We sell radio-controlled aircraft to club fliers, and many now want to fly by onboard video.
We need a motor glider for that: electric, thrown by hand, with no wheels.

1. Volume: 200 a year.
2. Span 1,550 mm. With one hex key the flier takes it apart for the car, into pieces no longer than 1,000 mm.
3. Flying mass 1,150 g.
4. It must bear a 6 g pull-up.
5. It must stall below 11 m/s, so that one person can throw it, and must come down steeply into a small field.
6. It lands on its belly in grass. The propeller must stay clear of the ground.
7. The camera is 19 mm wide and held by an M2 screw in each side. The carrier must take 45 g and turn at least 80 degrees to each side. Straight ahead, neither propeller nor wing may show. The camera needs a cover, removable without tools, for flights by sight.
8. Power: 220 W at 11.1 V. Fliers own three-cell 2,200 mAh packs, 105 x 34 x 24 mm with XT60 plugs. A pack must change without tools and the glider must balance without ballast.
9. It carries an autopilot board 36 mm square, with M3 holes on a 30.5 mm square. The satellite receiver holds the compass and must sit at least 300 mm from the motor. Video transmitter and radio receiver must be at least 500 mm apart.
10. Use: dry weather, 0 to 40 °C, full sun.
11. Cost: aim at 350 euros works cost, bought units included, with the tools paid off over the first 200.

**Design reasoning**

**Where the propeller can go**

The camera wants clear air ahead, the belly wants grass, and the propeller wants neither. A propeller in the nose stands in the picture and hits the ground first. A pusher at the back of a simple pod meets the tail boom. Two booms would clear it, but they add a second tube, a second set of formers and more mass to a glider that has none to spare.

So I split the fuselage in two. A slim lower pod carries the battery and lands on the grass. A hollow pylon rises to an upper pod with the camera in front, the wing in the middle and the motor behind. The boom leaves the lower pod under the propeller. An 8 inch propeller has a radius of 101.5 mm, and the boom's top is 42 mm above the belly. With the shaft at 165 mm, the gap is 165 - 101.5 - 42 = 21.5 mm. The price is a high thrust line, which pushes the nose down when power comes on.

The blades fold. The speed controller brakes the motor and the air lays them back. Even open, the tips stay 63 mm above the belly line.

**Wing and its load**

Span is given, so chord sets the stall. A root chord of 164 mm, held nearly to mid-panel and then tapered, gives about 0.21 m². The flaps go 45 degrees down for the steep approach.

At 6 g each wing lifts 1.15 x 9.81 x 6 / 2 = 34 N, centred about 330 mm from the middle of the aircraft. That is 11.2 N m. A one-piece wing would not fit the car, so two wings slide on a joiner: a tube of 8 mm with a 1.5 mm wall, bent to the dihedral. Its section modulus is 42.6 mm³, so it sees 263 MPa. Aluminium 6061-T6 yields at about 275 MPa and would have almost no margin; 7075-T6 yields near 500. The legs are ground to 7.9 mm to slide in carbon sleeves of 8 mm bore. One M3 screw through a tongue holds each wing, reached through the top hatch, and a keyed plug mates as the wing goes home.

The panel is cranked 383 mm out, from 2.5 to 5 degrees of dihedral. A carbon tube runs to the crank and a bent 5.9 mm aluminium tube beyond it. The outer panel's 12.5 N at 150 mm gives 1.9 N m there, or 115 MPa in that tube.

The skins are ASA sheet formed to 0.47 mm. They cover about 0.32 m² over both wings and both faces, so each further 0.1 mm would cost 34 g. Skin this thin buckles unless it is held. A routed lattice of rigid foam leaves no window wider than 20 mm in the inner panel, where the skin buckles at about 6.5 x 2,200 x (0.47/20)² = 7.9 MPa. I estimate 4.8 MPa in the upper skin at 6 g, still to be tested. Cedar strips back the leading-edge seam and close the box ahead of the hinges.

**Tools for 200 a year**

Cost decides how the large shapes are made. An injection mould at an assumed 20,000 euros adds 100 euros to each glider, for one shape. Hand-laid glass needs little tooling but hours of labour on every aircraft. Sheet formed in hollow tools gives pods and skins at a small tool cost, provided every piece opens one way. That is why the fuselage splits on its centre plane and the wing at its nose.

A formed shell of 1 mm is poor at taking point loads. A keel and a pylon frame of 3 mm plywood therefore run behind the seam, with trays and formers slotted into them. This frame is laser-cut and sets the places of trays, formers and boom. The shells close on it, and their routed openings set the wing's angle. Small shapes with pockets, such as wing roots, servo frames, tail saddle and camera cradle, are printed, which needs no tool.

**Boom and tail**

The boom is a 12 x 11 mm carbon tube. I allow 10 N at the tail, 400 mm behind the pod's mouth: 4 N m on 49.9 mm³, or 80 MPa. Two formers 74 mm apart hold it, and a tooth on the keel and a cross pin in the tail mount keep the tail level.

A tailplane and fin need three panels, and a tailplane at boom height drags in grass. A V-tail needs two, rising at 38 degrees. One cedar panel of 2.5 mm, the same on both faces, serves left and right. The printed saddle lifts off with two screws, once the rods are unhooked from their horns.

Servos in the tail would save the long pushrods. But moving two 9 g servos 640 mm aft needs the 185 g pack about 62 mm further forward, and the pod gives 10 mm at most. They stay behind the battery and drive through rods sleeved in the boom.

**Torque at each surface**

All servos are rated at 0.09 N m and stall at 0.18. Wing and tail arms of 9 mm drive horns of 12 mm. The flap's worst lever ratio is 1.11, at full down, which leaves 0.10 N m. At 15 m/s I need 138 Pa x 0.38 m x (0.0257 m)² x 0.6 = 0.02 N m. Ailerons and ruddervators have 0.12 N m and need under 0.03 at 20 m/s. The camera turns directly on its servo: 45 g, 5 mm off the axis, at 6 g sideways is 0.013 N m.

The motor gives 0.15 N m straight to the propeller on its own bearings. Its bulkhead passes thrust to the shells' rim. Air enters under the dome, runs beneath the autopilot's shelf, and leaves through the bulkhead and two slots under the motor.

**Leads, assembly and service**

Two heavy wires climb the pylon from power module to speed controller. The positive one passes through an arming socket, glued into an opening in the lower pod's left flank. Video transmitter and radio receiver sit in opposite wings, and the compass sits in the nose. Wing looms are laid in the foam before the skins close. The frame goes together first, then shells and wing roots slide on along the joiner. The motor, the pod servos and the boards in the fuselage go in through the openings under hatches and dome, and come out the same way. Magnets hold both hatches and the dome; a strap and hook-and-loop pads hold the pack.

**Check against the brief**

1. Volume: not shown. The processes suit 200 a year, about four a week, but the hours each glider takes have still to be added up.
2. Span and transport: met. Span is 1,550 mm; the fuselage with its tail is about 902 mm long and each wing under 770.
3. Mass: missed. I estimate 1,290 g with leads, glue and paint. Taking 0.1 mm off the skins would save only 34 g, and they would buckle at 4.9 MPa, under the 5.2 MPa or more they would see at 6 g. To be settled before release: will the buyer take 1,290 g, or must 140 g come out of shells, plywood and cedar, with their strength worked out afresh?
4. 6 g: to be tested. Joiner and outer spar have margin by calculation. At 1,290 g the joiner's stress rises to about 295 MPa, and the skin's margin over buckling shrinks.
5. Stall: about 9.5 m/s at 1,290 g and a lift coefficient of 1.1, to be tested, as is the steep approach.
6. Belly landing: met on level ground in short grass. The open propeller has 63 mm under it with the glider upright, and about 45 mm with the tail and one wing tip down.
7. Camera: the cradle holds the 19 mm camera by an M2 screw in each side. Pan met at 90 degrees each way, where 80 are asked, and the forward view is clear of wing and propeller: the lens is 32 mm ahead of the wing's leading edge. The 45 g carrier is to be tested. The dome lifts off by hand.
8. Power and pack: motor and speed controller are rated for 11.1 V x 20 A = 222 W, but the wiring is reckoned for only 18 A at the motor, or 200 W, and what the propeller draws isn't shown. The current has to be measured, and the blades' pitch changed if it falls short. The pack fits a bay of 108 x 35 x 27 mm and changes by hand. Balance is to be tested: I estimate 35 to 36% of the mean chord, and the neutral point must be worked out to show whether that will do. A point further forward needs nose weight, and cedar above 0.40 g/cm³ in the tail would upset it.
9. Electronics: met. The autopilot sits on M3 standoffs on its 30.5 mm square. The compass is over 380 mm from the motor (300 asked) and the radio units about 620 mm apart (500 asked). The pack's leads start some 35 mm behind the compass, so its heading under full current needs a test.
10. Heat and sun: to be tested. ASA suits sunlight but softens as it warms, so the skin's buckling must be worked out again for full sun; the hatches, drawn black, get hottest. I estimate that the motor's loss warms its cooling air by 25 K.
11. Cost: not costed, so the 350 euros stay open until bought units, labour and a 200th of the tools are added up, before release. Formed sheet, laser-cut plywood, shared tail panels and bought tubes serve it.

One hazard remains: the propeller turns just behind the thrower's hand. With the battery plug as the only disconnect, the flier would close the hatch over a live motor. So an XT60 arming plug bridges the positive wire to the speed controller. It is reached from outside, some 200 mm ahead of the propeller, and costs about 8 g. It goes in last before the throw and comes out first after landing. There is no stop button, so from the moment the plug goes in until it is out again the radio must be able to cut the motor. The autopilot has an accelerometer on its board and must be set, which the model doesn't show yet, to hold the motor off until it feels the throw, and then until the propeller has passed the thrower's hand, with a delay to be found by test.

The lighter structure isn't in the model: it still has the shells, plywood and cedar of the 1,290 g glider.

design.py (build123d, millimetres) builds the pieces and their assembly, and ends with product, the parts list, where each made piece names the folder of its shop programs. Its other words: bodies: what moves as one, the first standing still; joins: how the copies of a body hold; joints: a tree, each at 0 in the pose drawn; stops: copies that meet at the end of a range; loops: pins that close a linkage; cables: drawn only; order: each copy with the way it comes from, and how far; show: about six seconds of the product at work; yearly: how many are made in a year; spec: the ratings, loads, sizes and flows of such a product; drives: what moves each axis; tools: tool points with their payload; balances: it walks, flies, swims or balances. Part 1 of 3:

FILE: design.py
"""FPV pylon glider of 1550 mm span. x runs along the left wing, y aft, z up from the belly."""
import math
from bisect import bisect
from functools import cache
from itertools import accumulate

from build123d import *


# ---------------------------------------------------------------- general sizes
GLUE = 0.15  # bond line to a wing skin or a printed piece
SHELL_GLUE = 0.08  # bond line to the inside of a pod
SEAM = 0.08  # half the bond line between two formed shells
PLAY = 0.1  # bond line round a tube, pin or magnet
LEAD_IN = 0.5
THIN_PLY, PLY, THICK_PLY = 1.5, 2, 3
M2_CLEAR, M3_CLEAR, WASHER_D, WASHER_T = 2.4, 3.4, 7, 0.5
INSERT_D, INSERT_L = 4, 4
SMALL_INSERT_D, SMALL_INSERT_L = 3, 3
MAGNET_D, MAGNET_H = 5, 2

# ---------------------------------------------------------------- fuselage
WALL = 1.0
BOOM_Z, BOOM_D, BOOM_BORE, BOOM_Y = 36, 12, 11, (86, 552)
MOTOR_Z = 165
LOWER_END, UPPER_END = 198, 215
BULKHEAD_T, BULKHEAD_FLANGE = 4, 1.5
# Pods: y, half width, bottom, widest line, top, fullness (2 is an ellipse)
LOWER_POD = ((-231, 2, 21, 23, 25, 2), (-228, 6, 16, 23, 29, 2), (-219, 10.5, 11, 23, 34, 2), (-195, 16.5, 5, 24, 43, 2.1), (-160, 21.5, 1, 26, 51, 2.3),
             (-100, 24, 0, 30, 61, 2.3), (-30, 24, 2, 34, 66, 2.3), (40, 21, 10, 36, 64, 2.2), (110, 14.5, 19, 36, 56, 2.1), (170, 9, 26.5, 36, 46, 2),
             (198, 7.15, 28.85, 36, 43.15, 2), (204, 6.95, 29.05, 36, 42.95, 2))
UPPER_POD = ((-38, 2.5, 168, 170, 173, 2), (-35, 12, 160, 170, 186, 2), (-26, 22, 152, 170, 199, 2.1), (-8, 29, 146, 170, 210, 2.2), (15, 31, 144, 170, 212, 2.2),
             (80, 29.5, 144, 171, 209, 2.2), (140, 26, 144, 169, 201, 2.2), (190, 22, 145, 166, 191, 2.1), (215, 20, 145, 165, 185, 2), (225, 19.2, 145, 164.6, 182.6, 2))
DOME = ((-33.5, 3, 165, 168, 172, 2), (-31, 11.5, 159, 168, 193, 2.1), (-23, 22.5, 152, 168, 205, 2.3), (-8, 29, 146, 168, 211, 2.3), (15, 31, 144, 169, 212, 2.2),
        (24, 31, 144, 169, 212, 2.2))
# Pylon: z, leading edge, trailing edge, half thickness
PYLON = ((38, -18, 193, 16), (52, -10, 188, 16), (66, 5, 183, 12.5), (84, 13, 181, 11), (105, 16, 182, 10.5), (125, 15, 184, 11), (141, 10, 187, 13), (156, 2, 193, 17))
PYLON_SECTION = ((0, 0), (0.008, 0.24), (0.035, 0.5), (0.1, 0.78), (0.2, 0.96), (0.32, 1), (0.48, 0.92), (0.64, 0.75), (0.8, 0.52), (0.92, 0.33), (0.975, 0.24), (0.994, 0.14), (1, 0))
PYLON_TOP = PYLON[-1][0]

# Hatches: y and z of the front lower corner, slope, length, radius of the rear corners
LOWER_HATCH = (-161, 41, 4.5, 132, 14)
UPPER_HATCH = (15.3, 192, -4.5, 177, 8)
HATCH_GAP, HATCH_CORNER, HATCH_TONGUE = 0.3, 3, 5
SEAT_Z, DOME_END = 170, 15
MOUTH = ((-26.5, 0), (-33, 7.5))  # the dome's air inlet seen from the side, from its rim to its brow
SLIT_Y, SLIT_Z = (-23, -9), (3, 6.2)  # an air slit in each flank of the dome
DOME_MAGNETS, DOME_PEGS, PEG_L = ((21, 6), (-21, 6), (0, -19.3)), ((21, -2), (-21, -2)), 6
NAIL_NOTCH, NAIL_DEPTH = (98, 112), 2.5  # in the rim under the battery hatch
AIR_OUTLET = ((177, 207), (148.3, 154.7))  # under the motor

# What the pods hide
STRIP_W, STRIP_T, STRIP_Y = 16, 0.5, (-200, 95)  # laps the belly seam
TENON_L, TRAY_TENONS, SHELF_TENONS = 10, (-170, -70), (45, 110)
BATTERY, BATTERY_Y = (34, 105, 24), -170  # 3S 2200 mAh pack; the bay takes packs up to 35 x 108 x 27
TRAY_Z, TRAY_Y = 7.5, (-180, -60)
NOSE_BLOCK_Y, NOSE_TRAY_Z, GPS_Y = -206, 20, -195
STRAP_Y, STRAP_W, STRAP_T = -103, 16, 0.8
RIBBON_W, RIBBON_T, RIBBON_Y = 12, 0.3, -90
PAD, PAD_Y = (20, 24, 2), (-152, STRAP_Y)  # hook-and-loop pads under the pack
PLUG_Y = -128  # the pack carries its own plug
POWER_Y, POWER_L = 145, 24  # along the battery hatch's sill
ARMING_AT, ARMING_SOCKET, ARMING_CORNER = (23, 19, 42), (18, 10, 15), 3.2  # the socket's face, in the lower pod's left flank
SERVO_TENON, SILL_SLOT = (-25, -21), (161, 166)
FORMER_Y, GUIDE_FORMER_Y, CAMERA_FORMER_Y = (BOOM_Y[0], 160), -16, 27.3
GUIDE_HALVING_Z, FORMER_HALVING_Z, FORMER_Z = 10, (25, 140), (21, 144)
BOOM_NOTCH = 7  # a tooth of the keel stops and clocks the boom
SHELF_Z, SHELF_Y = 156, (CAMERA_FORMER_Y, 133)  # it ends short of the motor's way out
FORMER_TAB_X, FORMER_TAB_W = 19, 6
JOINER_POST_W, JOINER_HOLE, LOOM_HOLE = 16, 8.3, 7
PILOT_Y, PILOT_PITCH, STANDOFF_H, STUD_L = 51, 30.5, 5, 4.5  # 30.5 mm flight controller pattern
ESC_Y, ESC_L = 110, 42
MOTOR_HOLES = ((8, 0), (-8, 0), (0, 9.5), (0, -9.5))  # 16 x 19 motor cross
OUTLET_D, OUTLET_R = 9, 12
SHAFT_D, SHAFT_L, MOTOR_D, MOTOR_L, MOTOR_PLATE, BOOT_L = 4, 18, 30, 32, 6, 2
BLADE_PIN, PROP_R, PROP_PITCH, YOKE_Y, YOKE_W = 16, 101.5, 152, 229, 11  # 8 x 6 inch folding pusher

# 9 g servos. Length, thickness, height of the case under the arm's middle, lugs' underside below the arm's middle
POD_SERVO, WING_SERVO = (23, 12, 29, 13), (23, 8, 22, 13)
SERVO_OFFSET, LUG_PITCH, LUG_SPAN, LUG_T, SPLINE_D = 5.5, 28, 32, 2, 4.8
FLAT_LUG_PITCH, FLAT_LUG_SPAN, FLAT_LUG_T = 29, 34, 1.6  # a wing servo's lugs lie in the wing's plane
LEAD_PLUG, LEAD_NOSE, HEEL_SOCKET = (7, 3.4, 4), 3, 1
ARM, ARM_T = 9, 1.5
PAN_Y, PAN_TRAY_Z, PAN_TRAY_FRONT = 3, 164.5, -15
CAMERA_W, CAMERA_Z, CAMERA_LEAD = 19, 14.5, (4, 177)
TAIL_SERVO_Y = (-50, -36)
ROD_D, ROD_HOLE, ROD_BEND, ROD_PIN = 1.2, 1.3, 1.8, 6.2  # hard-drawn wire
ROD_SIDE = ARM_T / 2 + ROD_BEND  # from an arm's middle to the run of its rod
KEEPER_D, KEEPER_T = 3.2, 1.2
ROD_SPARE = 5  # beyond a screw-lock connector, for trimming
GUIDE_D, GUIDE_BORE, GUIDE_Y = 3, 2.4, (-19, 556)
GUIDE_ENDS = ((2.4, 2.8), (3.05, 2.5))  # beside and above the boom's axis: each end lies in the middle of its rod's sway
TAIL_ROD_KINK = 561.5
ROD_X = 2.8  # each tail rod lies this far beside and above the boom's axis

# ---------------------------------------------------------------- wing
# A panel's own frame: x along the hinge line, y aft, z up from the flat underside.
SPAN, ROOT_X, HINGE_Y, ROOT_Z = 1550, 40, 156, 167
INNER_L, OUTER_L = 383, 277
INNER_DIHEDRAL, OUTER_DIHEDRAL = 2.5, 5
CRANK_GAP = GLUE  # the inner panel's end is mitred and glued to the outer one
TIP_L = (SPAN / 2 - ROOT_X - (INNER_L + CRANK_GAP) * math.cos(math.radians(INNER_DIHEDRAL))) / math.cos(math.radians(OUTER_DIHEDRAL)) - OUTER_L
# Planform: station from the root, leading edge ahead of the hinge, thickness, thickness at the hinge, moving chord
PLANFORM = ((0, 137, 14.2, 3.9, 27), (160, 134, 13.9, 3.8, 26), (280, 130, 13.4, 3.7, 25), (383, 124, 12.9, 3.6, 24), (470, 116, 12.1, 3.3, 22.5), (560, 103, 10.8, 2.9, 20),
            (620, 88, 9.3, 2.6, 17.5), (660, 72, 7.7, 2.3, 15.5), (700, 46, 5.4, 2, 12), (724, 21, 3.4, 1.8, 9.5), (INNER_L + OUTER_L + TIP_L, 4, 1.8, 1.6, 8))
# MH32 over its flat underside: share of the way to the hinge, upper face in thicknesses, lower face in nose heights
MH32 = ((0, 0.387, 1), (0.004, 0.472, 0.84), (0.012, 0.544, 0.72), (0.03, 0.646, 0.555), (0.06, 0.749, 0.39), (0.12, 0.883, 0.215), (0.18, 0.952, 0.113), (0.26, 0.997, 0.035),
        (0.36, 1, 0), (0.48, 0.948, 0), (0.6, 0.849, 0), (0.72, 0.706, 0), (0.84, 0.54, 0), (0.92, 0.415, 0), (1, 0.282, 0))
FLAT_FROM = 8  # the row of MH32 from which the underside is flat
SKIN = 0.47
PARTING_Z, PARTING_ANGLE = 1, 1.9  # the plane in which the skins meet, at the hinge
HINGE_GAP, END_GAP, EDGE_T, BEVEL, BEVEL_LAND = 0.3, 0.6, 1, 30, 0.5
FLAP_DROOP = 9
TAPE_W, TAPE_T = 10, 0.1
# Inside the wing
SPAR_Y, SPAR_Z, OUTER_SPAR_DROP = -78, 6.4, 0.4
JOINER_D, JOINER_WALL, JOINER_IN, TUBE_BEND = 8, 1.5, 108, 100
JOINER_FIT, JOINER_GROUND = 7.9, 38  # its legs are ground from so far beside the apex, to slide in the sleeves
SLEEVE_D, SLEEVE_BORE, SLEEVE_L = 10, 8, 170
SPAR_D, SPAR_BORE, SPAR_X = 7.9, 6, (112, INNER_L - 0.5)
OUTER_SPAR_D, OUTER_SPAR_WALL, OUTER_SPAR_IN, OUTER_SPAR_L = 5.9, 1, 60, 203
REAR_SPAR_W, NOSE_STRIP = 6, (1.5, 7.5)  # the leading-edge strip lies between these distances from the nose
CORE_REAR = -HINGE_GAP - REAR_SPAR_W - PLAY
RIB_AT = {1: 0, 6: INNER_L - THIN_PLY - CRANK_GAP, 7: INNER_L, 11: INNER_L + OUTER_L - THIN_PLY}  # the ribs that close the panels
# Windows in the foam cores: front edge (None follows the nose), rear edge, and the bays along the span. Wide ones are parted by a land.
INNER_BAYS, OUTER_BAYS = ((14, 81), (87, 163), (169, 243), (249, 315), (321, 375)), ((8, 69), (75, 133), (139, 197), (213, 269))
CORE_WINDOWS = {"inner": ((None, -86, INNER_BAYS), (-70, -27, ((28, 81), (87, 174), (224, 256), (310, 366))), (-23, -9.5, INNER_BAYS)),
                "outer": ((None, -84, OUTER_BAYS[:2]), (-72, -27, ((58, 133),)), (-23, -9.5, OUTER_BAYS[:2]),
                          (-70, -46, OUTER_BAYS[2:3]), (None, -46, OUTER_BAYS[3:]), (-34, -10, OUTER_BAYS[2:]))}
WINDOW_W, CORE_LAND, CORE_CORNER = 24, 4, 3.2
LOW_ROOF, HIGH_ROOF = 6.4, 8.2  # of the pockets in a core's underside
LEAD_WAY = (-34.5, 3.7, 7, 3.6)  # y, z, width, height in a rib
PIN_AT, PIN_D, PIN_L, PIN_IN = (-116, 6), 3, 16, 8
CRANK_PIN_AT, CRANK_PIN_L = (-44, 4.4), 8
PLUG_AT, PLUG, PLUG_FLANGE, BUSH_T = (-56, 5.5), (14, 5, 8), 1, 1.6
SOCKET_X = PLUG_FLANGE + 0.2  # the socket's face lies so far inside the root
TONGUE_AT, TONGUE_W, TONGUE_T, TONGUE_SCREW = (-33, 4), 10, 1.5, -23
TONGUE_FLARE, FLARE_L = (1, 1.5, 1.2), 4  # at the sides of its slot, below and above
CHANNEL_W, CHANNEL_Z = TONGUE_W + 4.6, (-0.2, 7.5)
DOWEL_AT, DOWEL_D, DOWEL_L, DOWEL_IN = (-42, 3.4), 3, 166, 22  # carries the tip back into the outer core
DOWEL_FROM = OUTER_L + DOWEL_IN - DOWEL_L
FLAP_SERVO_X, AILERON_SERVO_X = 212, 46
SERVO_Y, SERVO_Z = -50, 4.1
FLAP_ARM = 18
BAY_X, BAY_Y, BAY_CORNER = (-32, 6), (-73, -38), 4
CHAMBER_X, CHAMBER_Y, RADIO_X, RADIO_L = (262, 304), (-70, -42), 286, 28
LID_RIM = 4
# The lead way's branches: from the wing's plug, to the flap servo and to the radio unit
LEAD_BRANCHES = (((18, PLUG_AT[0]), (52, LEAD_WAY[0])), ((162, LEAD_WAY[0]), (183, SERVO_Y + HEEL_SOCKET)), ((238, LEAD_WAY[0]), (265, sum(CHAMBER_Y) / 2)))
COVER_W, COVER_Y, BLISTER_W, BLISTER_H = 72, (-80, -35), 9, 10.5
HORN, HORN_T, HORN_ROOT = 12, 1.5, (5.5, 19.5)

# ---------------------------------------------------------------- tail
# A panel's own frame: x out along the panel from the apex of the V, y as the fuselage's, z up from its underside.
TAIL_DIHEDRAL, TAIL_APEX_Z, TAIL_SWEEP = 38, 27, 3.7
TAIL_T, TAIL_EDGE_R = 2.5, 1
TAIL_ROOT, TAIL_TIP, TAIL_HINGE_Y = 15, 253, 635
TAIL_NOSE = ((15, 554), (200, 600), (240, 622))  # straight leading edge, then an arc through the third point
TAIL_TENON, TAIL_TENON_Y = 12, (562, 616)
RUDDER_FROM, RUDDER_CHORD, RUDDER_HORN_X = 16, (31, 21), 4
MOUNT_D, MOUNT_Y, KEEL_Z = 16, (530, 556, 634), 33
KEY_W, KEY_Z, KEY_FILLET, ROD_SLOT, SADDLE_ROOM, SADDLE_ROOF = 9.6, 37, 2, 2.4, 12, 41.5
CROSS_PIN_AT, CROSS_PIN_D = (541, 35.4), 2  # clocks the tail on the boom
SADDLE_Y, SOCKET_R, SOCKET_WALL = (556.3, 622), (9.5, 23), 1.3
RIDGE, RIDGE_NOSE, RIDGE_RISE = (20, 48.5, 6, 1.8), (16.4, 44.2, 5, 0.9), 13  # width, top, corner and blend; its nose rises from the mount's sleeve
TAIL_SCREW_Y, TAIL_SCREW_Z = (574, 610), 46.5

MIN_Z = (Align.CENTER, Align.CENTER, Align.MIN)
MAX_Z = (Align.CENTER, Align.CENTER, Align.MAX)


# ================================================================ frames
def sin(a): return math.sin(math.radians(a))
def cos(a): return math.cos(math.radians(a))
def tan(a): return math.tan(math.radians(a))


def at(place, x=0, y=0, z=0):
    """A point of a frame, in the product."""
    return (place * Pos(x, y, z)).position


def way(place, x=0, y=0, z=0):
    """A direction of a frame, in the product."""
    return at(place, x, y, z) - place.position


def sided(vector, side):
    """A point or direction of the left half (side 1), or its twin on the right (side -1)."""
    return Vector(side * vector.X, vector.Y, vector.Z)


def right(place, about="YZ"):
    """The right-hand place of a piece that is mirrored, or symmetric, about that plane of its own."""
    origin, x_dir, z_dir = (sided(v, -1) for v in (place.position, way(place, x=1), way(place, z=1)))
    return Location(Plane(origin, -x_dir if about == "YZ" else x_dir, -z_dir if about == "XY" else z_dir))


def pairs(piece, about, *places):
    """Copies at each place on the left, each followed by its twin on the right."""
    return [p * piece for place in places for p in (place, right(place, about))]


def hatch_place(hatch):
    return Pos(0, hatch[0], hatch[1]) * Rot(hatch[2], 0, 0)


INNER = Pos(ROOT_X, HINGE_Y, ROOT_Z) * Rot(0, -INNER_DIHEDRAL, 0)
CRANK = Pos(INNER_L + CRANK_GAP, 0, 0) * Rot(0, INNER_DIHEDRAL - OUTER_DIHEDRAL, 0)
OUTER = INNER * CRANK
MITRE = CRANK * Pos(-CRANK_GAP, 0, 0) * Location(Plane.YZ)
PARTING = Pos(0, 0, PARTING_Z) * Rot(-PARTING_ANGLE, 0, 0)
FLAP = INNER * Rot(-FLAP_DROOP, 0, 0)
TAIL = Pos(0, 0, TAIL_APEX_Z) * Rot(0, -TAIL_DIHEDRAL, 0) * Pos(0, 0, -TAIL_T / 2)
RUDDER = TAIL * Pos(RUDDER_FROM, TAIL_HINGE_Y, 0) * Rot(0, 0, TAIL_SWEEP)
RUDDER_L = (TAIL_TIP - RUDDER_FROM) / cos(TAIL_SWEEP)
DOME_PLACE = Pos(0, 0, SEAT_Z + HATCH_GAP)
PANELS = {"inner": (0, INNER_L), "outer": (INNER_L, OUTER_L)}


# ================================================================ faired lines
def faired(keys, rows, key):
    """The row at key, on curves that pass through the given rows and never overshoot them."""
    steps = [b - a for a, b in zip(keys, keys[1:])]
    rates = [[(v - u) / h for u, v in zip(a, b)] for a, b, h in zip(rows, rows[1:], steps)]
    slopes = [rates[0], *([2 * p * q / (p + q) if p * q > 0 else 0 for p, q in zip(a, b)] for a, b in zip(rates, rates[1:])), rates[-1]]
    k = min(max(bisect(keys, key) - 1, 0), len(steps) - 1)
    t, h = (key - keys[k]) / steps[k], steps[k]
    return [(1 + 2 * t) * (1 - t) ** 2 * a + t * (1 - t) ** 2 * h * p + t * t * (3 - 2 * t) * b + t * t * (t - 1) * h * q
            for a, b, p, q in zip(rows[k], rows[k + 1], slopes[k], slopes[k + 1])]


def spread(a, b, count):
    return [a + (b - a) * k / (count - 1) for k in range(count)]


def inward(points, inset):
    """A clockwise run of plane points, moved inward by inset. Its first and last points have their neighbours given."""
    moved = []
    for before, point, after in zip(points, points[1:], points[2:]):
        a, b = Vector(point) - Vector(before), Vector(after) - Vector(point)
        along = (a.normalized() * b.length + b.normalized() * a.length).normalized()
        moved.append((point[0] + inset * along.Y, point[1] - inset * along.X))
    return moved


@cache
def pod_stations(rows, inset=0):
    """Close stations through a pod's rows, inset square to its surface."""
    keys = [0, *accumulate(math.hypot(b[0] - a[0], 2.5 * (b[1] - a[1])) for a, b in zip(rows, rows[1:]))]
    stations = []
    for key in spread(0, keys[-1], max(round(keys[-1] / 14), 16)):
        y, half, low, mid, high, full = faired(keys, rows, key)
        a, b = faired(keys, rows, key - 0.5), faired(keys, rows, key + 0.5)
        slopes = [(b[i] - a[i]) / (b[0] - a[0]) * sign for i, sign in ((1, 1), (2, -1), (4, 1))]
        aft = slopes[0] / math.hypot(1, slopes[0])
        side, under, over = (inset * (math.hypot(1, m) - m * aft) for m in slopes)
        stations.append((y + inset * aft, half - side, low + under, mid, high - over, full))
    return stations


def pod_section(y, half, low, mid, high, full):
    turns = [180 + 15 * k for k in range(24)]
    reach = [(abs(cos(t)) ** full + abs(sin(t)) ** full) ** (-1 / full) for t in turns]
    points = [Vector(half * r * cos(t), y, mid + r * sin(t) * (high - mid if sin(t) > 0 else mid - low)) for t, r in zip(turns, reach)]
    return Wire([Edge.make_spline(points, periodic=True, parameters=list(range(25)))])


@cache
def pod(rows, inset=0):
    return Solid.make_loft([pod_section(*station) for station in pod_stations(rows, inset)])


def pod_at(rows, y, inset):
    stations = pod_stations(rows, inset)
    return faired([s[0] for s in stations], stations, y)


def half_width(rows, point, inset=WALL + SHELL_GLUE):
    _, half, low, mid, high, full = pod_at(rows, point.Y, inset)
    rise = abs(point.Z - mid) / (high - mid if point.Z > mid else mid - low)
    return half * max(1 - rise ** full, 0) ** (1 / full)


def deck(rows, place, y0, y1, thickness=PLY, inset=WALL + SHELL_GLUE):
    """Outline of a plate that lies on place, between a pod's walls."""
    ys = [y0 + (y1 - y0) * (1 - cos(a)) / 2 for a in spread(0, 180, 13)]
    side = [(min(half_width(rows, at(place, 0, y, z), inset) for z in (0, thickness)), y) for y in ys]
    with BuildSketch() as outline:
        with BuildLine():
            Spline(*side)
            Spline(*[(-x, y) for x, y in side])
            for x, y in (side[0], side[-1]):
                Line((-x, y), (x, y))
        make_face()
    return outline.sketch


def bulkhead(rows, y, z, glue=SHELL_GLUE):
    """Outline of a plate across a pod at y, about the height z."""
    _, half, low, mid, high, full = pod_at(rows, y, WALL + glue)
    return Plane.XZ.to_local_coords(Face(pod_section(0, half, low - z, mid - z, high - z, full)))


@cache
def pylon(inset=0):
    sections = []
    for height in spread(PYLON[0][0], PYLON_TOP, 13):
        keys = [row[0] for row in PYLON]
        z, nose, tail, half = faired(keys, PYLON, height)
        sweep = (faired(keys, PYLON, height + 0.5)[1] - faired(keys, PYLON, height - 0.5)[1])
        nose += inset * (math.hypot(1, sweep) - 1)
        side = [(nose + u * (tail - nose), v * half) for u, v in PYLON_SECTION]
        ring = side + [(y, -x) for y, x in side[-2:0:-1]]
        ring = inward([ring[-1], *ring, ring[0]], inset)
        knots = [0, *accumulate(math.hypot(170 * (b[0] - a[0]), 11 * (b[1] - a[1])) for a, b in zip(PYLON_SECTION, PYLON_SECTION[1:]))]
        knots += [2 * knots[-1] - k for k in knots[-2::-1]]
        start = 18  # the loft's seam lies on the right flank
        knots = knots[start:-1] + [knots[-1] + k for k in knots[:start + 1]]
        sections.append(Wire([Edge.make_spline([Vector(x, y, z) for y, x in ring[start:] + ring[:start]], periodic=True, parameters=knots)]))
    return Solid.make_loft(sections)


@cache
def hull(inset=0):
    """Both pods and the pylon as one body."""
    # The pylon flares into the pods, with no fillet at the crease
    with BuildPart() as body:
        add(pod(LOWER_POD, inset))
        add(pylon(inset))
        add(pod(UPPER_POD, inset))
    return body.part


def slice_of(body, plane):
    """A body's outline in a plane."""
    return plane.to_local_coords((Face.make_rect(1000, 1000, plane) & body).face())


def planform(station):
    return faired([row[0] for row in PLANFORM], PLANFORM, station)[1:]


def wing_section(station, inset=0):
    """Upper and lower points (y, z) from the nose to the hinge gap, inset square to the surface."""
    ahead, thick, hinge, _ = planform(station)
    nose = PARTING_Z + ahead * tan(PARTING_ANGLE)
    upper, lower = [], []
    for u, top, bottom in MH32:
        y = -ahead + u * (ahead - HINGE_GAP)
        upper.append((y, thick * top + (nose - thick * MH32[0][1]) * bottom + (hinge - thick * MH32[-1][1]) * u ** 3))
        lower.append((y, nose * bottom))
    beyond = [(2 * side[-1][0] - side[-2][0], 2 * side[-1][1] - side[-2][1]) for side in (lower, upper)]
    ring = inward([beyond[0], *lower[:0:-1], *upper, beyond[1]], inset)
    lower, upper = ring[len(MH32) - 1::-1], ring[len(MH32) - 1:]
    return upper, lower[:FLAT_FROM] + [(y, inset) for y, _ in lower[FLAT_FROM:]]


MH32_KNOTS = [0, *accumulate(math.hypot(b[0] - a[0], 0.1 * (b[1] - a[1])) for a, b in zip(MH32, MH32[1:]))]


def upper_edges(x, points):
    return [Edge.make_spline([Vector(x, y, z) for y, z in points], parameters=MH32_KNOTS)]


def lower_edges(x, points):
    points = [Vector(x, y, z) for y, z in points]
    return [Edge.make_spline(points[:FLAT_FROM + 1], parameters=MH32_KNOTS[:FLAT_FROM + 1]), Edge.make_line(points[FLAT_FROM], points[-1])]


def wing_wire(x, upper, lower):
    return Wire([*upper_edges(x, upper), Edge.make_line((x, *upper[-1]), (x, *lower[-1])), *lower_edges(x, lower)])


def height_at(points, y):
    return faired([p[0] for p in points], points, y)[1]


def skin_line(station, side, inset):
    """One face of a skin in the parting plane's frame; side is 1 above and -1 below."""
    points = [at(PARTING.inverse(), 0, y, z) for y, z in wing_section(station, inset)[side < 0]]
    points = [(p.Y, p.Z) for p in points]
    return [(points[0][0], side * SEAM), *points[1:-1], (-HINGE_GAP, points[-1][1])]


def skin_stations(panel):
    start, length = PANELS[panel]
    return [(x, start + x) for x in spread(0, length, 9)]


def window(xs, ys, corner):
    with BuildSketch() as outline:
        with Locations((sum(xs) / 2, sum(ys) / 2)):
            RectangleRounded(xs[1] - xs[0], ys[1] - ys[0], corner)
    return outline.sketch


def block(xs, ys):
    with BuildSketch() as outline:
        with Locations((sum(xs) / 2, sum(ys) / 2)):
            Rectangle(abs(xs[1] - xs[0]), abs(ys[1] - ys[0]))
    return outline.sketch


def about(middle, length):
    return middle - length / 2, middle + length / 2


def mirrored(piece):
    with BuildPart() as twin:
        add(mirror(piece, Plane.YZ, mode=Mode.PRIVATE))
    return twin.part


# ================================================================ fuselage
def hatch_outline(hatch, gap=0):
    """A hatch seen from the side, in its own frame."""
    length, rear = hatch[3:]
    lean = 40 * tan(min(hatch[2], 0))  # the top hatch's front edge is plumb, against the dome
    with BuildSketch() as outline:
        Polygon((-gap, -gap), (length + gap, -gap), (length + gap, 40), (lean - gap, 40), align=None)
        fillet(outline.vertices().group_by(Axis.Y)[0].sort_by(Axis.X)[-1], rear + gap)
        if hatch is LOWER_HATCH:
            fillet(outline.vertices().group_by(Axis.Y)[0].sort_by(Axis.X)[0], HATCH_CORNER + gap)
    return outline.sketch


def dome_outline(gap=0):
    """The dome seen from the side, in its own frame."""
    with BuildSketch() as outline:
        Polygon((-50, -gap), (DOME_END - HATCH_GAP + gap, -gap), (DOME_END - HATCH_GAP + gap, 60), (-50, 60), align=None)
        fillet(outline.vertices().group_by(Axis.Y)[0].sort_by(Axis.X)[-1], HATCH_CORNER + gap)
    return outline.sketch


def dome_side():
    """The dome's outline with its air inlets."""
    rim, brow = (Vector(point) for point in MOUTH)
    with BuildSketch() as outline:
        add(dome_outline())
        Polygon(rim + (rim - brow), brow + (brow - rim) * 3, (-60, -10), align=None, mode=Mode.SUBTRACT)
        with Locations((sum(SLIT_Y) / 2, sum(SLIT_Z) / 2)):
            SlotOverall(SLIT_Y[1] - SLIT_Y[0], SLIT_Z[1] - SLIT_Z[0], mode=Mode.SUBTRACT)
    return outline.sketch


def fuselage_openings():
    """All that is routed out of both fuselage halves, seen from the side as (y, z)."""
    def on_wall(y, z): return tuple(at(INNER, half_width(UPPER_POD, at(INNER, 0, y, z), WALL / 2) - ROOT_X, y, z))[1:]
    with BuildSketch() as openings:
        for hatch in (LOWER_HATCH, UPPER_HATCH):
            add(Pos(*hatch[:2]) * Rot(0, 0, hatch[2]) * hatch_outline(hatch, HATCH_GAP))
        add(Pos(*LOWER_HATCH[:2]) * Rot(0, 0, LOWER_HATCH[2]) * window(NAIL_NOTCH, (-HATCH_GAP - NAIL_DEPTH, 10), 3.2))
        add(Pos(0, DOME_PLACE.position.Z) * dome_outline(HATCH_GAP))
        add(window((DOME_END - 5, DOME_END + 5), (UPPER_HATCH[1] + 1, UPPER_HATCH[1] + 30), 1))
        add(window((LOWER_END, LOWER_END + 20), (BOOM_Z - 20, BOOM_Z + 20), 4))
        add(window(*AIR_OUTLET, 3.1))
        with Locations(on_wall(SPAR_Y, SPAR_Z)):  # the joiner and the root's channel set the wing's height and incidence
            Circle(JOINER_HOLE / 2)
        with Locations(on_wall(TONGUE_AT[0], sum(CHANNEL_Z) / 2)):
            RectangleRounded(CHANNEL_W + 2 * GLUE, CHANNEL_Z[1] - CHANNEL_Z[0] + 2 * GLUE, 3.2 + GLUE)
        with Locations(on_wall(*PLUG_AT)):  # wing loom
            Circle(LOOM_HOLE / 2)
    return openings.sketch


@cache
def fuselage_half():
    """What the two halves share, drawn on the left."""
    with BuildPart() as half:
        add(hull())
        add(hull(WALL), mode=Mode.SUBTRACT)
        split(bisect_by=Plane.YZ.offset(SEAM), keep=Keep.TOP)
        split(bisect_by=Plane.XZ.offset(BULKHEAD_FLANGE + SEAM - UPPER_END), keep=Keep.TOP)
        extrude(Plane.YZ * fuselage_openings(), 50, dir=(1, 0, 0), mode=Mode.SUBTRACT)
    return half.part


def make_left_fuselage_half():
    """Only this half has an opening for the arming socket."""
    (_, y, z), (width, height, _) = ARMING_AT, ARMING_SOCKET
    with BuildPart() as half:
        add(fuselage_half())
        extrude(Plane.YZ * window(about(y, width + 2 * GLUE), about(z, height + 2 * GLUE), ARMING_CORNER + GLUE), 50, dir=(1, 0, 0), mode=Mode.SUBTRACT)
    return half.part


def make_right_fuselage_half():
    return mirrored(fuselage_half())


def make_belly_strip():
    """Laps the seam from inside, under the keel."""
    with BuildPart() as lap:
        add(pod(LOWER_POD, WALL + GLUE))
        add(pod(LOWER_POD, WALL + GLUE + STRIP_T), mode=Mode.SUBTRACT)
        extrude(Plane.YZ * block(STRIP_Y, (0, 28)), STRIP_W / 2, both=True, mode=Mode.INTERSECT)
    return lap.part


def lid(rows, place, outline):
    """The part of a pod's shell that lies within a side outline."""
    with BuildPart() as shell:
        add(place.inverse() * pod(rows))
        add(place.inverse() * pod(rows, WALL), mode=Mode.SUBTRACT)
        extrude(Plane.YZ * outline, 50, both=True, mode=Mode.INTERSECT)
    return shell.part


def make_battery_hatch():
    return lid(LOWER_POD, hatch_place(LOWER_HATCH), hatch_outline(LOWER_HATCH))


def make_top_hatch():
    return lid(UPPER_POD, hatch_place(UPPER_HATCH), hatch_outline(UPPER_HATCH))


def make_dome():
    return lid(DOME, DOME_PLACE, dome_side())


LOWER_FRAME = hatch_place(LOWER_HATCH) * Pos(0, 0, -1)
UPPER_FRAME = hatch_place(UPPER_HATCH) * Pos(0, 0, -1)
UNDER = Pos(0, 0, -PLY - PLAY)  # from a hatch frame to its sill
LOWER_SILL, UPPER_SILL = LOWER_FRAME * UNDER, UPPER_FRAME * UNDER
LOWER_MAGNET_Y, MAGNET_EAR = 118, 4.2
LOWER_MAGNETS = [(x, LOWER_MAGNET_Y) for x in (15.6, -15.6)]
UPPER_BARS, BAR_W, RAIL_W = (6.5, 119), 10, 3.5
UPPER_MAGNETS = [(x, y) for y in UPPER_BARS for x in (12, -12)]
KEEL_SLOT = about(0, THICK_PLY + PLAY)  # in a plate that straddles the keel or the pylon frame


def under(place, y):
    """The height of a sloping plate's underside at y, less a bond line."""
    return place.position.Z + (y - place.position.Y) * way(place, y=1).Z / way(place, y=1).Y - PLAY / 2


def make_battery_hatch_frame():
    """Its front end is a tongue under the nose deck."""
    with BuildPart() as frame:
        with BuildSketch():
            add(deck(LOWER_POD, LOWER_FRAME, -HATCH_TONGUE, LOWER_MAGNET_Y + MAGNET_EAR + 0.3))
            add(window((-14, 14), (8, LOWER_HATCH[3] + 10), 6), mode=Mode.SUBTRACT)
            with Locations(LOWER_MAGNETS):
                Circle(MAGNET_EAR - 0.2)
                Circle((MAGNET_D + PLAY) / 2, mode=Mode.SUBTRACT)
        extrude(amount=PLY)
    return frame.part


def make_battery_hatch_sill():
    """Carries the power module under the deck. Its arms leave room for the tail servos and their screws."""
    with BuildPart() as sill:
        with BuildSketch():
            add(deck(LOWER_POD, LOWER_SILL, LOWER_MAGNET_Y - MAGNET_EAR + 1, SILL_SLOT[1] + 4))
            add(window((-17.5, 17.5), (LOWER_MAGNET_Y - 20, POWER_Y - POWER_L / 2 - 0.5), 3), mode=Mode.SUBTRACT)
            add(block(KEEL_SLOT, (SILL_SLOT[1] - PLAY, SILL_SLOT[1] + 10)), mode=Mode.SUBTRACT)
            with Locations(LOWER_MAGNETS):
                Circle(MAGNET_EAR)
                Circle((MAGNET_D + PLAY) / 2, mode=Mode.SUBTRACT)
        extrude(amount=PLY)
    return sill.part


def top_ring(place, notch):
    """A ring inside the top hatch's rim, with two magnets in each bar. The motor lifts out behind it, the pan servo through its notch."""
    front, rear = UPPER_BARS
    with BuildPart() as ring:
        with BuildSketch():
            add(deck(UPPER_POD, place, front - BAR_W / 2, rear + BAR_W / 2))
            add(deck(UPPER_POD, place, front + BAR_W / 2, rear - BAR_W / 2, inset=WALL + RAIL_W), mode=Mode.SUBTRACT)
            add(window((-7, 7), (0, notch), 1), mode=Mode.SUBTRACT)
            with Locations(UPPER_MAGNETS):
                Circle((MAGNET_D + PLAY) / 2, mode=Mode.SUBTRACT)
        extrude(amount=PLY)
    return ring.part


def make_top_hatch_frame():
    return top_ring(UPPER_FRAME, UPPER_BARS[0])


def make_top_hatch_sill():
    return top_ring(UPPER_SILL, UPPER_BARS[0] + BAR_W)


SEAT = Pos(0, 0, SEAT_Z - PLY)


def tabbed_deck(place, front):
    """Outline of a plate in the upper pod's nose, with two tabs into the camera former."""
    with BuildSketch() as outline:
        add(deck(UPPER_POD, place, front, CAMERA_FORMER_Y))
        with Locations((0, CAMERA_FORMER_Y)), GridLocations(2 * FORMER_TAB_X, 0, 2, 1):
            Rectangle(FORMER_TAB_W, 2 * PLY)
    return outline.sketch


def dome_plate(outline, peg_hole):
    with BuildPart() as plate:
        with BuildSketch():
            add(outline)
            add(window((-14, 14), (PAN_Y - 18, 40), 6), mode=Mode.SUBTRACT)
            with Locations(*DOME_MAGNETS):
                Circle((MAGNET_D + PLAY) / 2, mode=Mode.SUBTRACT)
            with Locations(*DOME_PEGS):
                Circle(peg_hole / 2, mode=Mode.SUBTRACT)
        extrude(amount=PLY)
    return plate.part


def make_camera_seat():
    """Its front shows in the dome's mouth. Two pegs locate the dome."""
    return dome_plate(tabbed_deck(SEAT, -36), PIN_D + PLAY)


def make_dome_ring():
    return dome_plate(deck(DOME, DOME_PLACE * Pos(0, 0, -0.2), MOUTH[0][0] + 3, DOME_END - HATCH_CORNER - 0.5), PIN_D + 0.4)


def make_camera_former():
    """Closes the pod behind the camera."""
    rear, floor, head = CAMERA_FORMER_Y + PLY, SHELF_Z + PLY, 22.2
    shoulder = under(UPPER_SILL, rear)
    with BuildPart() as plate:
        with BuildSketch():
            add(bulkhead(UPPER_POD, rear, 0, GLUE))
            add(block((-40, 40), (floor, shoulder)), mode=Mode.INTERSECT)
            add(bulkhead(UPPER_POD, rear, 0, 0.5) & block((-head, head), (shoulder - 1, 220)))
            with Locations((0, floor)), GridLocations(2 * FORMER_TAB_X, 0, 2, 1):
                Rectangle(FORMER_TAB_W, 2 * PLY)
            with Locations((0, PAN_TRAY_Z + PLY / 2), (0, SEAT_Z - PLY / 2)), GridLocations(2 * FORMER_TAB_X, 0, 2, 1):
                Rectangle(FORMER_TAB_W + PLAY, PLY + PLAY, mode=Mode.SUBTRACT)
            with Locations(CAMERA_LEAD):
                SlotOverall(8, 4, mode=Mode.SUBTRACT)
        extrude(amount=PLY)
    return plate.part


def servo_cutout():
    """A pod servo's window and lug holes, about its output."""
    with BuildSketch() as cutout:
        with Locations((-SERVO_OFFSET, 0)):
            Rectangle(POD_SERVO[0] + 0.4, POD_SERVO[1] + 0.4)
            with GridLocations(LUG_PITCH, 0, 2, 1):
                Circle(M2_CLEAR / 2)
    return cutout.sketch


PAN_TRAY = Pos(0, 0, PAN_TRAY_Z)
PAN_SERVO = Pos(0, PAN_Y, PAN_TRAY_Z + PLY + POD_SERVO[3]) * Rot(0, 0, -90)
TAIL_ARM_Z = BOOM_Z + ROD_X - ROD_SIDE
SERVO_TRAY = Pos(0, 0, TAIL_ARM_Z - POD_SERVO[3] - PLY)
TAIL_SERVOS = (Pos(ROD_X - ARM, TAIL_SERVO_Y[0], TAIL_ARM_Z) * Rot(0, 0, 180), Pos(ARM - ROD_X, TAIL_SERVO_Y[1], TAIL_ARM_Z))


def make_pan_tray():
    with BuildPart() as tray:
        with BuildSketch():
            add(tabbed_deck(PAN_TRAY, PAN_TRAY_FRONT))
            add(Pos(0, PAN_Y) * Rot(0, 0, -90) * servo_cutout(), mode=Mode.SUBTRACT)
            with Locations((17, PAN_Y + 3), (-17, PAN_Y + 3)):  # cooling air
                RectangleRounded(12, 32, 4, mode=Mode.SUBTRACT)
        extrude(amount=PLY)
    return tray.part


def make_servo_tray():
    with BuildPart() as tray:
        with BuildSketch():
            add(deck(LOWER_POD, SERVO_TRAY, TRAY_Y[1] + 0.2, SERVO_TENON[1] + 3))
            add(block(KEEL_SLOT, (SERVO_TENON[0] - PLAY / 2, SERVO_TENON[1] + PLAY / 2)), mode=Mode.SUBTRACT)
            for servo in TAIL_SERVOS:
                add(Pos(0, 0, -TAIL_ARM_Z) * servo * servo_cutout(), mode=Mode.SUBTRACT)
        extrude(amount=PLY)
    return tray.part


def make_nut_plate():
    """Under a tray, its forks hold a servo's two M2 nuts, so that the screws turn from above."""
    length, thick = POD_SERVO[0] + 0.4, POD_SERVO[1] + 0.4
    with BuildPart() as plate:
        with BuildSketch():
            add(window((-LUG_PITCH / 2 - 4.6, LUG_PITCH / 2 + 4.6), (-thick / 2, thick / 2 + 3.4), 1))
            Rectangle(length, thick, mode=Mode.SUBTRACT)
            Rectangle(LUG_PITCH, 4 + PLAY, mode=Mode.SUBTRACT)
            with GridLocations(LUG_PITCH, 0, 2, 1):
                RegularPolygon((4 + PLAY) / 2, 6, major_radius=False, mode=Mode.SUBTRACT)
        extrude(amount=PLY)
    return plate.part


def make_battery_tray():
    """The strap passes through the notches in its edges."""
    with BuildPart() as tray:
        with BuildSketch():
            add(deck(LOWER_POD, Pos(0, 0, TRAY_Z), *TRAY_Y))
            for side in (1, -1):
                add(window(sorted((side * 12, side * 30)), (STRAP_Y - STRAP_W / 2 - 1, STRAP_Y + STRAP_W / 2 + 1), 1), mode=Mode.SUBTRACT)
            with Locations([(0, y) for y in TRAY_TENONS]):
                Rectangle(THICK_PLY + PLAY, TENON_L + PLAY, mode=Mode.SUBTRACT)
        extrude(amount=PLY)
    return tray.part


def make_nose_tray():
    """Carries the satellite receiver, and is the pack's front stop."""
    with BuildPart() as tray:
        with BuildSketch():
            add(deck(LOWER_POD, Pos(0, 0, NOSE_TRAY_Z), NOSE_BLOCK_Y - 6, TRAY_Y[0] - 0.2))
            add(block(KEEL_SLOT, (NOSE_BLOCK_Y - 10, NOSE_BLOCK_Y)), mode=Mode.SUBTRACT)
            with Locations((5, GPS_Y + 4)):  # for its lead
                RectangleRounded(5, 9, 2, mode=Mode.SUBTRACT)
        extrude(amount=PLY)
    return tray.part


def make_shelf():
    """Roofs the cooling duct, and keeps the ram air off the autopilot."""
    with BuildPart() as shelf:
        with BuildSketch():
            add(deck(UPPER_POD, Pos(0, 0, SHELF_Z), SHELF_Y[0], SHELF_Y[1] - PLAY))
            with Locations((0, PILOT_Y)), GridLocations(PILOT_PITCH, PILOT_PITCH, 2, 2):
                Circle(M3_CLEAR / 2, mode=Mode.SUBTRACT)
            with Locations([(0, y) for y in SHELF_TENONS]):
                Rectangle(THICK_PLY + PLAY, TENON_L + PLAY, mode=Mode.SUBTRACT)
            with Locations((0, CAMERA_FORMER_Y)), GridLocations(2 * FORMER_TAB_X, 0, 2, 1):
                Rectangle(FORMER_TAB_W + PLAY, 2 * PLY + PLAY, mode=Mode.SUBTRACT)
            with Locations((0, HINGE_Y + SPAR_Y + 0.5)):  # joiner post and leads from the pylon
                RectangleRounded(24, JOINER_POST_W + 2, 4, mode=Mode.SUBTRACT)
            with Locations((-6, CAMERA_FORMER_Y + 6)):  # pan servo's lead
                SlotOverall(8, 4, mode=Mode.SUBTRACT)
            with Locations((0, ESC_Y)), GridLocations(30, 0, 2, 1):  # air to the speed controller
                SlotOverall(ESC_L - 8, 6, rotation=90, mode=Mode.SUBTRACT)
        extrude(amount=PLY)
    return shelf.part


def make_keel():
    """Backs the belly seam from nose to boom, and locates trays, formers and boom."""
    beside = Plane.YZ.offset(THICK_PLY / 2)
    (front, rear), former_y, guide_y = TRAY_Y, FORMER_Y[0], GUIDE_FORMER_Y
    servos, tray, seat = [y + side * (POD_SERVO[1] / 2 + 0.5) for y, side in zip(TAIL_SERVO_Y, (-1, 1))], SERVO_TRAY.position.Z, BOOM_Z - (BOOM_D + PLAY) / 2
    nuts, sump = tray - PLY - PLAY / 2, TAIL_ARM_Z - POD_SERVO[2] - 0.3
    with BuildPart() as keel:
        with BuildSketch():
            Polygon((-240, -5), (FORMER_Y[1], -5), (FORMER_Y[1], seat), (former_y - 10, seat), (former_y - 25, 22), (guide_y + 10, 15), (guide_y - 0.5, 15), (guide_y - 0.5, tray),
                    (SERVO_TENON[0] - 1.2, tray), (SERVO_TENON[0] - 1.2, nuts), (servos[1], nuts), (servos[1], sump), (servos[0], sump), (servos[0], nuts), (rear + 0.2, nuts),
                    (rear + 0.2, TRAY_Z), (front - 0.2, TRAY_Z), (front - 0.2, NOSE_TRAY_Z), (NOSE_BLOCK_Y, NOSE_TRAY_Z), (NOSE_BLOCK_Y, 33), (front - 0.2, 41), (front - 0.2, 60), (-240, 60),
                    align=None)
            add(slice_of(pod(LOWER_POD, WALL + GLUE), beside), mode=Mode.INTERSECT)
            add(block((STRIP_Y[0] - 0.5, STRIP_Y[1] + 0.5), (-5, 27)) - slice_of(pod(LOWER_POD, WALL + GLUE + STRIP_T + SEAM), beside), mode=Mode.SUBTRACT)
            with Locations([(y, TRAY_Z) for y in TRAY_TENONS]):
                Rectangle(TENON_L, 2 * PLY)
            add(block(SERVO_TENON, (tray - 1, tray + PLY)))
            add(block((former_y + 1, former_y + BOOM_NOTCH), (seat - 1, seat + 1.6)))
            with Locations((STRAP_Y, TRAY_Z)):
                Rectangle(STRAP_W + 2, 2 * STRAP_T + 1, mode=Mode.SUBTRACT)
            add(block(about(guide_y + PLY / 2, PLY + PLAY), (GUIDE_HALVING_Z, 30)), mode=Mode.SUBTRACT)
            add(block(about(former_y + THICK_PLY / 2, THICK_PLY + PLAY), (FORMER_HALVING_Z[0], 40)), mode=Mode.SUBTRACT)
        extrude(amount=THICK_PLY / 2, both=True)
    return keel.part


def make_pylon_frame():
    """Backs the seams of the pylon and the upper pod, and ties joiner, motor bulkhead and boom together."""
    foot, post, motor = at(LOWER_SILL, y=SILL_SLOT[0]).Y, (SHELF_Y[1], SHELF_Y[1] + 5), MOTOR_Z - MOTOR_D / 2 - 0.4
    former_y, rail, servo = FORMER_Y[0] + THICK_PLY / 2, BOOM_Z + (BOOM_D + PLAY) / 2, PAN_SERVO.position.Z - POD_SERVO[2] - 0.3
    heel, toe, tenon = PAN_Y + SERVO_OFFSET + POD_SERVO[0] / 2 + 4, PAN_Y + SERVO_OFFSET - POD_SERVO[0] / 2 - 0.6, UPPER_END - BULKHEAD_FLANGE - PLAY
    with BuildPart() as frame:
        with BuildSketch():
            Polygon((-26, 61), (foot, 61), (foot, 46), (13, 46), (26, 90), (26, 147), (former_y - 14, 147), (former_y - 7, 136), (former_y + 7, 136), (former_y + 14, 147), (128, 147),
                    (138, 141), (168, 141), (168, 52), (150, 52), (140, 49), (former_y + THICK_PLY / 2, 49), (former_y + THICK_PLY / 2, rail), (182, rail), (tenon, 75), (tenon, motor),
                    (post[1], motor), *[(y, under(UPPER_SILL, y)) for y in post[::-1]], (post[0], SHELF_Z), (heel, SHELF_Z), (heel, servo), (toe, servo), (toe, 160),
                    (toe - 7, 160), (toe - 7, PAN_TRAY_Z), (PAN_TRAY_FRONT - PLAY, PAN_TRAY_Z), (PAN_TRAY_FRONT - PLAY, SEAT_Z - PLY), (-45, SEAT_Z - PLY), (-45, 100), (-26, 100), align=None)
            add(slice_of(hull(WALL + GLUE), Plane.YZ.offset(THICK_PLY / 2)), mode=Mode.INTERSECT)
            with Locations([(y, SHELF_Z) for y in SHELF_TENONS]):
                Rectangle(TENON_L, 2 * PLY)
            add(block(about(JOINER_APEX.Y, JOINER_POST_W), (SHELF_Z - 1, JOINER_APEX.Z)))
            with Locations((JOINER_APEX.Y, JOINER_APEX.Z)):
                Circle(JOINER_POST_W / 2)
                Circle(JOINER_HOLE / 2, mode=Mode.SUBTRACT)
            with Locations(Pos(*tuple(at(LOWER_SILL, 0, SILL_SLOT[1], PLY / 2))[1:]) * Rot(0, 0, LOWER_HATCH[2])):
                Rectangle(10, PLY + PLAY, align=(Align.MAX, Align.CENTER), mode=Mode.SUBTRACT)
            add(block(about(former_y, THICK_PLY + PLAY), (130, FORMER_HALVING_Z[1])), mode=Mode.SUBTRACT)
            add(block(about(FORMER_Y[1] + THICK_PLY / 2, THICK_PLY + PLAY), (40, pod_at(LOWER_POD, FORMER_Y[1] + THICK_PLY, WALL)[4])), mode=Mode.SUBTRACT)
        extrude(amount=THICK_PLY / 2, both=True)
    return frame.part


def make_front_former():
    """Holds the boom's front end and runs on up the pylon, halved into keel and pylon frame."""
    with BuildPart() as plate:
        with BuildSketch():
            add(slice_of(hull(WALL + GLUE), Plane.XZ.offset(-FORMER_Y[0] - THICK_PLY)))
            add(block((-40, 40), FORMER_Z), mode=Mode.INTERSECT)
            with Locations((0, BOOM_Z)):
                Circle((BOOM_D + PLAY) / 2, mode=Mode.SUBTRACT)
            add(block(KEEL_SLOT, (0, FORMER_HALVING_Z[0])), mode=Mode.SUBTRACT)
            add(block(KEEL_SLOT, (FORMER_HALVING_Z[1], 160)), mode=Mode.SUBTRACT)
            with Locations((0, 94)), GridLocations(0, 38, 1, 2):
                SlotOverall(32, 9, rotation=90, mode=Mode.SUBTRACT)
        extrude(amount=THICK_PLY)
    return plate.part


def make_rear_former():
    with BuildPart() as plate:
        with BuildSketch():
            add(bulkhead(LOWER_POD, FORMER_Y[1] + THICK_PLY, BOOM_Z))
            Circle((BOOM_D + PLAY) / 2, mode=Mode.SUBTRACT)
        extrude(amount=THICK_PLY)
    return plate.part


def make_guide_former():
    """Halved into the keel, it holds the front ends of the rod guides and carries the battery hatch's sill."""
    with BuildPart() as plate:
        with BuildSketch():
            add(bulkhead(LOWER_POD, GUIDE_FORMER_Y + PLY, 0, GLUE))
            add(block((-30, 30), (7, under(LOWER_SILL, GUIDE_FORMER_Y))), mode=Mode.INTERSECT)
            add(block(KEEL_SLOT, (0, GUIDE_HALVING_Z)), mode=Mode.SUBTRACT)
            add(window((-12, 12), (15, 32), 3), mode=Mode.SUBTRACT)
            with Locations((0, BOOM_Z + GUIDE_ENDS[0][1])), GridLocations(2 * GUIDE_ENDS[0][0], 0, 2, 1):
                Circle((GUIDE_D + PLAY) / 2, mode=Mode.SUBTRACT)
        extrude(amount=PLY)
    return plate.part


def make_motor_bulkhead():
    """Closes the upper pod. Its flange bears the thrust on the shells' rim, and the pylon frame clocks its spigot."""
    with BuildPart() as plate:
        with BuildSketch():
            add(bulkhead(UPPER_POD, UPPER_END - BULKHEAD_FLANGE, MOTOR_Z, -WALL))
        extrude(amount=BULKHEAD_FLANGE)
        with BuildSketch():
            add(bulkhead(UPPER_POD, UPPER_END - BULKHEAD_FLANGE, MOTOR_Z))
            with Locations((0, -MOTOR_D / 2 - 3)):
                SlotCenterToCenter(5.4, THICK_PLY + 2 * PLAY, rotation=90, mode=Mode.SUBTRACT)
        extrude(amount=BULKHEAD_T)
        with BuildSketch():
            Circle(4)
            with Locations(*MOTOR_HOLES):
                Circle(M3_CLEAR / 2)
            with PolarLocations(OUTLET_R, 4, 45):
                Circle(OUTLET_D / 2)
        extrude(amount=BULKHEAD_T, mode=Mode.SUBTRACT)
    return plate.part

def tube(d, bore, length):
    """A length of bought tube, along z from 0."""
    with BuildPart() as part:
        with BuildSketch():
            Circle(d / 2)
            Circle(bore / 2, mode=Mode.SUBTRACT)
        extrude(amount=length)
    return part.part


def make_boom():
    """The notch in its front end and the cross hole in its rear end are square to each other, and keep the tail level."""
    with BuildPart() as boom:
        add(tube(BOOM_D, BOOM_BORE, BOOM_Y[1] - BOOM_Y[0]))
        with Locations((0, BOOM_D / 2, 0)):
            Box(THICK_PLY + PLAY, 4, BOOM_NOTCH, align=MIN_Z, mode=Mode.SUBTRACT)
        with Locations((0, BOOM_Z - CROSS_PIN_AT[1], CROSS_PIN_AT[0] - BOOM_Y[0])):
            Cylinder((CROSS_PIN_D + PLAY / 2) / 2, 2 * BOOM_D, rotation=(0, 90, 0), mode=Mode.SUBTRACT)
    return boom.part


def bent(points, radius, d, wall=None):
    """Wire or tube through the corner points; a tube's ends have a lead-in."""
    with BuildPart() as part:
        with BuildLine() as path:
            FilletPolyline(*points, radius=radius)
        with BuildSketch(Plane(points[0], z_dir=Vector(points[1]) - Vector(points[0]))):
            Circle(d / 2)
            if wall:
                Circle(d / 2 - wall, mode=Mode.SUBTRACT)
        sweep(path=path.wire())
        if wall:
            chamfer([end.outer_wire().edge() for end in part.faces().filter_by(GeomType.PLANE)], LEAD_IN)
    return part.part


JOINER_END = at(INNER, JOINER_IN, SPAR_Y, SPAR_Z)
JOINER_APEX = Vector(0, JOINER_END.Y, JOINER_END.Z - JOINER_END.X * tan(INNER_DIHEDRAL))
JOINER_PATH = [Vector(-JOINER_END.X, 0, JOINER_END.Z - JOINER_APEX.Z), Vector(), JOINER_END - JOINER_APEX]


def make_joiner():
    with BuildPart() as joiner:
        add(bent(JOINER_PATH, TUBE_BEND, JOINER_D, JOINER_WALL))
        for end in JOINER_PATH[::2]:
            with BuildSketch(Plane(end.normalized() * JOINER_GROUND, z_dir=end)):
                Circle(JOINER_D)
                Circle(JOINER_FIT / 2, mode=Mode.SUBTRACT)
            extrude(amount=end.length, mode=Mode.SUBTRACT)
    return joiner.part


@cache
def make_left_wing_root():
    """Fairs the wing into the upper pod, and carries joiner, pin, socket and the wing's screw."""
    upper, lower = wing_section(0)
    chord, (sides, below, above) = planform(0)[3], TONGUE_FLARE
    ys, zs = about(TONGUE_AT[0], TONGUE_W + 0.6), (TONGUE_AT[1], TONGUE_AT[1] + TONGUE_T + 0.4)
    sections = []
    for x, swell, tail in ((-0.2, 0, 0), (-6, 0.8, 2), (-12, 2.2, 7), (-24, 4.5, 16)):
        top = [(y, z + swell * min(1, 4 * u ** 0.5)) for (y, z), (u, _, _) in zip(upper, MH32)]
        bottom = [(y, z - swell * (1 - share) / 2) for (y, z), (_, _, share) in zip(lower, MH32)]
        edge = [(x, *top[-1]), (x, chord + tail, 0.4), (x, chord + tail, -1.2), (x, *bottom[-1])]
        sections.append(Wire([*upper_edges(x, top), *Wire.make_polygon(edge, close=False).edges(), *lower_edges(x, bottom)]))
    with BuildPart() as root:
        add(Solid.make_loft(sections))
        add(INNER.inverse() * pod(UPPER_POD, -GLUE), mode=Mode.SUBTRACT)
        with BuildSketch(Plane.YZ.offset(-FLARE_L)):  # a channel for the tongue, open over the screw; it keys the root into the shell
            add(window(about(TONGUE_AT[0], CHANNEL_W), CHANNEL_Z, 3.2))
        extrude(amount=TONGUE_SCREW - 5 + FLARE_L)
        with Locations((TONGUE_SCREW + 5, *TONGUE_AT)):
            Box(12, TONGUE_W + 0.6, 5, align=(Align.MAX, Align.CENTER, Align.MIN), mode=Mode.SUBTRACT)
        with BuildSketch(Plane.YZ):
            with Locations((SPAR_Y, SPAR_Z)):
                Circle(JOINER_D / 2 + PLAY)
            with Locations(PIN_AT):
                Circle(PIN_D / 2 + PLAY)
            add(block(ys, zs))
        extrude(amount=-40, mode=Mode.SUBTRACT)
        chamfer(root.edges().filter_by(GeomType.CIRCLE).group_by(Axis.X)[-1], LEAD_IN)
        with BuildSketch(Plane.YZ):  # the slot's flare leads the tongue in
            add(block((ys[0] - sides, ys[1] + sides), (zs[0] - below, zs[1] + above)))
        with BuildSketch(Plane.YZ.offset(-FLARE_L)):
            add(block(ys, zs))
        loft(mode=Mode.SUBTRACT)
        with Locations((0, *PLUG_AT)):  # a pocket for the socket in its bush, with a shoulder behind it
            Box(SOCKET_X + PLUG[2], PLUG[0] + 2 * BUSH_T, PLUG[1] + 2 * BUSH_T, align=(Align.MAX, Align.CENTER, Align.CENTER), mode=Mode.SUBTRACT)
            Box(60, LOOM_HOLE, PLUG[1] + 2 * BUSH_T, mode=Mode.SUBTRACT)
        with Locations((TONGUE_SCREW, *TONGUE_AT)):
            Cylinder(INSERT_D / 2, 6, align=MAX_Z, mode=Mode.SUBTRACT)
    return root.part


def make_right_wing_root():
    return mirrored(make_left_wing_root())


# ================================================================ wing
def skin_openings(panel):
    """Servo bay and radio chamber in a lower skin."""
    servo = FLAP_SERVO_X if panel == "inner" else AILERON_SERVO_X
    with BuildSketch() as openings:
        add(Pos(servo, 0) * window(BAY_X, BAY_Y, BAY_CORNER))
        if panel == "inner":
            add(window(CHAMBER_X, CHAMBER_Y, BAY_CORNER))
    return openings.sketch


@cache
def skin(panel, side):
    edges = upper_edges if side > 0 else lower_edges
    sections = []
    for x, station in skin_stations(panel):
        outside, inside = skin_line(station, side, 0), skin_line(station, side, SKIN)
        rims = [Edge.make_line((x, *outside[k]), (x, *inside[k])) for k in (0, -1)]
        sections.append(Wire([*edges(x, outside), rims[1], *edges(x, inside), rims[0]]))
    with BuildPart() as shell:
        add(Solid.make_loft(sections))
        if panel == "inner":
            split(bisect_by=Plane(PARTING.inverse() * MITRE), keep=Keep.BOTTOM)
        if side < 0:
            extrude(skin_openings(panel), 10, both=True, mode=Mode.SUBTRACT)
    return shell.part


def make_left_inner_upper_skin(): return skin("inner", 1)
def make_left_inner_lower_skin(): return skin("inner", -1)
def make_left_outer_upper_skin(): return skin("outer", 1)
def make_left_outer_lower_skin(): return skin("outer", -1)
def make_right_inner_upper_skin(): return mirrored(skin("inner", 1))
def make_right_inner_lower_skin(): return mirrored(skin("inner", -1))
def make_right_outer_upper_skin(): return mirrored(skin("outer", 1))
def make_right_outer_lower_skin(): return mirrored(skin("outer", -1))


# The outer spar starts inside the inner one, is bent at the crank, and sinks a little in the thinning panel.
OUTER_SPAR_ANGLE = OUTER_DIHEDRAL - INNER_DIHEDRAL - OUTER_SPAR_DROP
OUTER_SPAR = Pos(INNER_L, SPAR_Y, SPAR_Z)
OUTER_SPAR_PATH = [Vector(-OUTER_SPAR_IN, 0, 0), Vector(), Vector(cos(OUTER_SPAR_ANGLE), 0, sin(OUTER_SPAR_ANGLE)) * OUTER_SPAR_L]


def make_outer_spar():
    return bent(OUTER_SPAR_PATH, TUBE_BEND, OUTER_SPAR_D, OUTER_SPAR_WALL)


def make_joiner_sleeve():
    return tube(SLEEVE_D, SLEEVE_BORE, SLEEVE_L)


def make_inner_spar():
    return tube(SPAR_D, SPAR_BORE, SPAR_X[1] - SPAR_X[0])


def rib_thickness(number):
    return PLY if number == 1 else THIN_PLY


def rib_place(number):
    """Rib 6 leans with the mitre, so that it lies flat on rib 7."""
    station = RIB_AT[number]
    return (INNER if number == 1 else OUTER * Pos(station - INNER_L, 0, 0)) * Location(Plane.YZ) * Pos(0, 0, rib_thickness(number) / 2)


def outer_spar_at(x):
    """A point of the outer spar's axis, in the outer panel's frame."""
    return Vector(x, SPAR_Y, at(CRANK.inverse() * OUTER_SPAR).Z - x * tan(OUTER_SPAR_DROP))
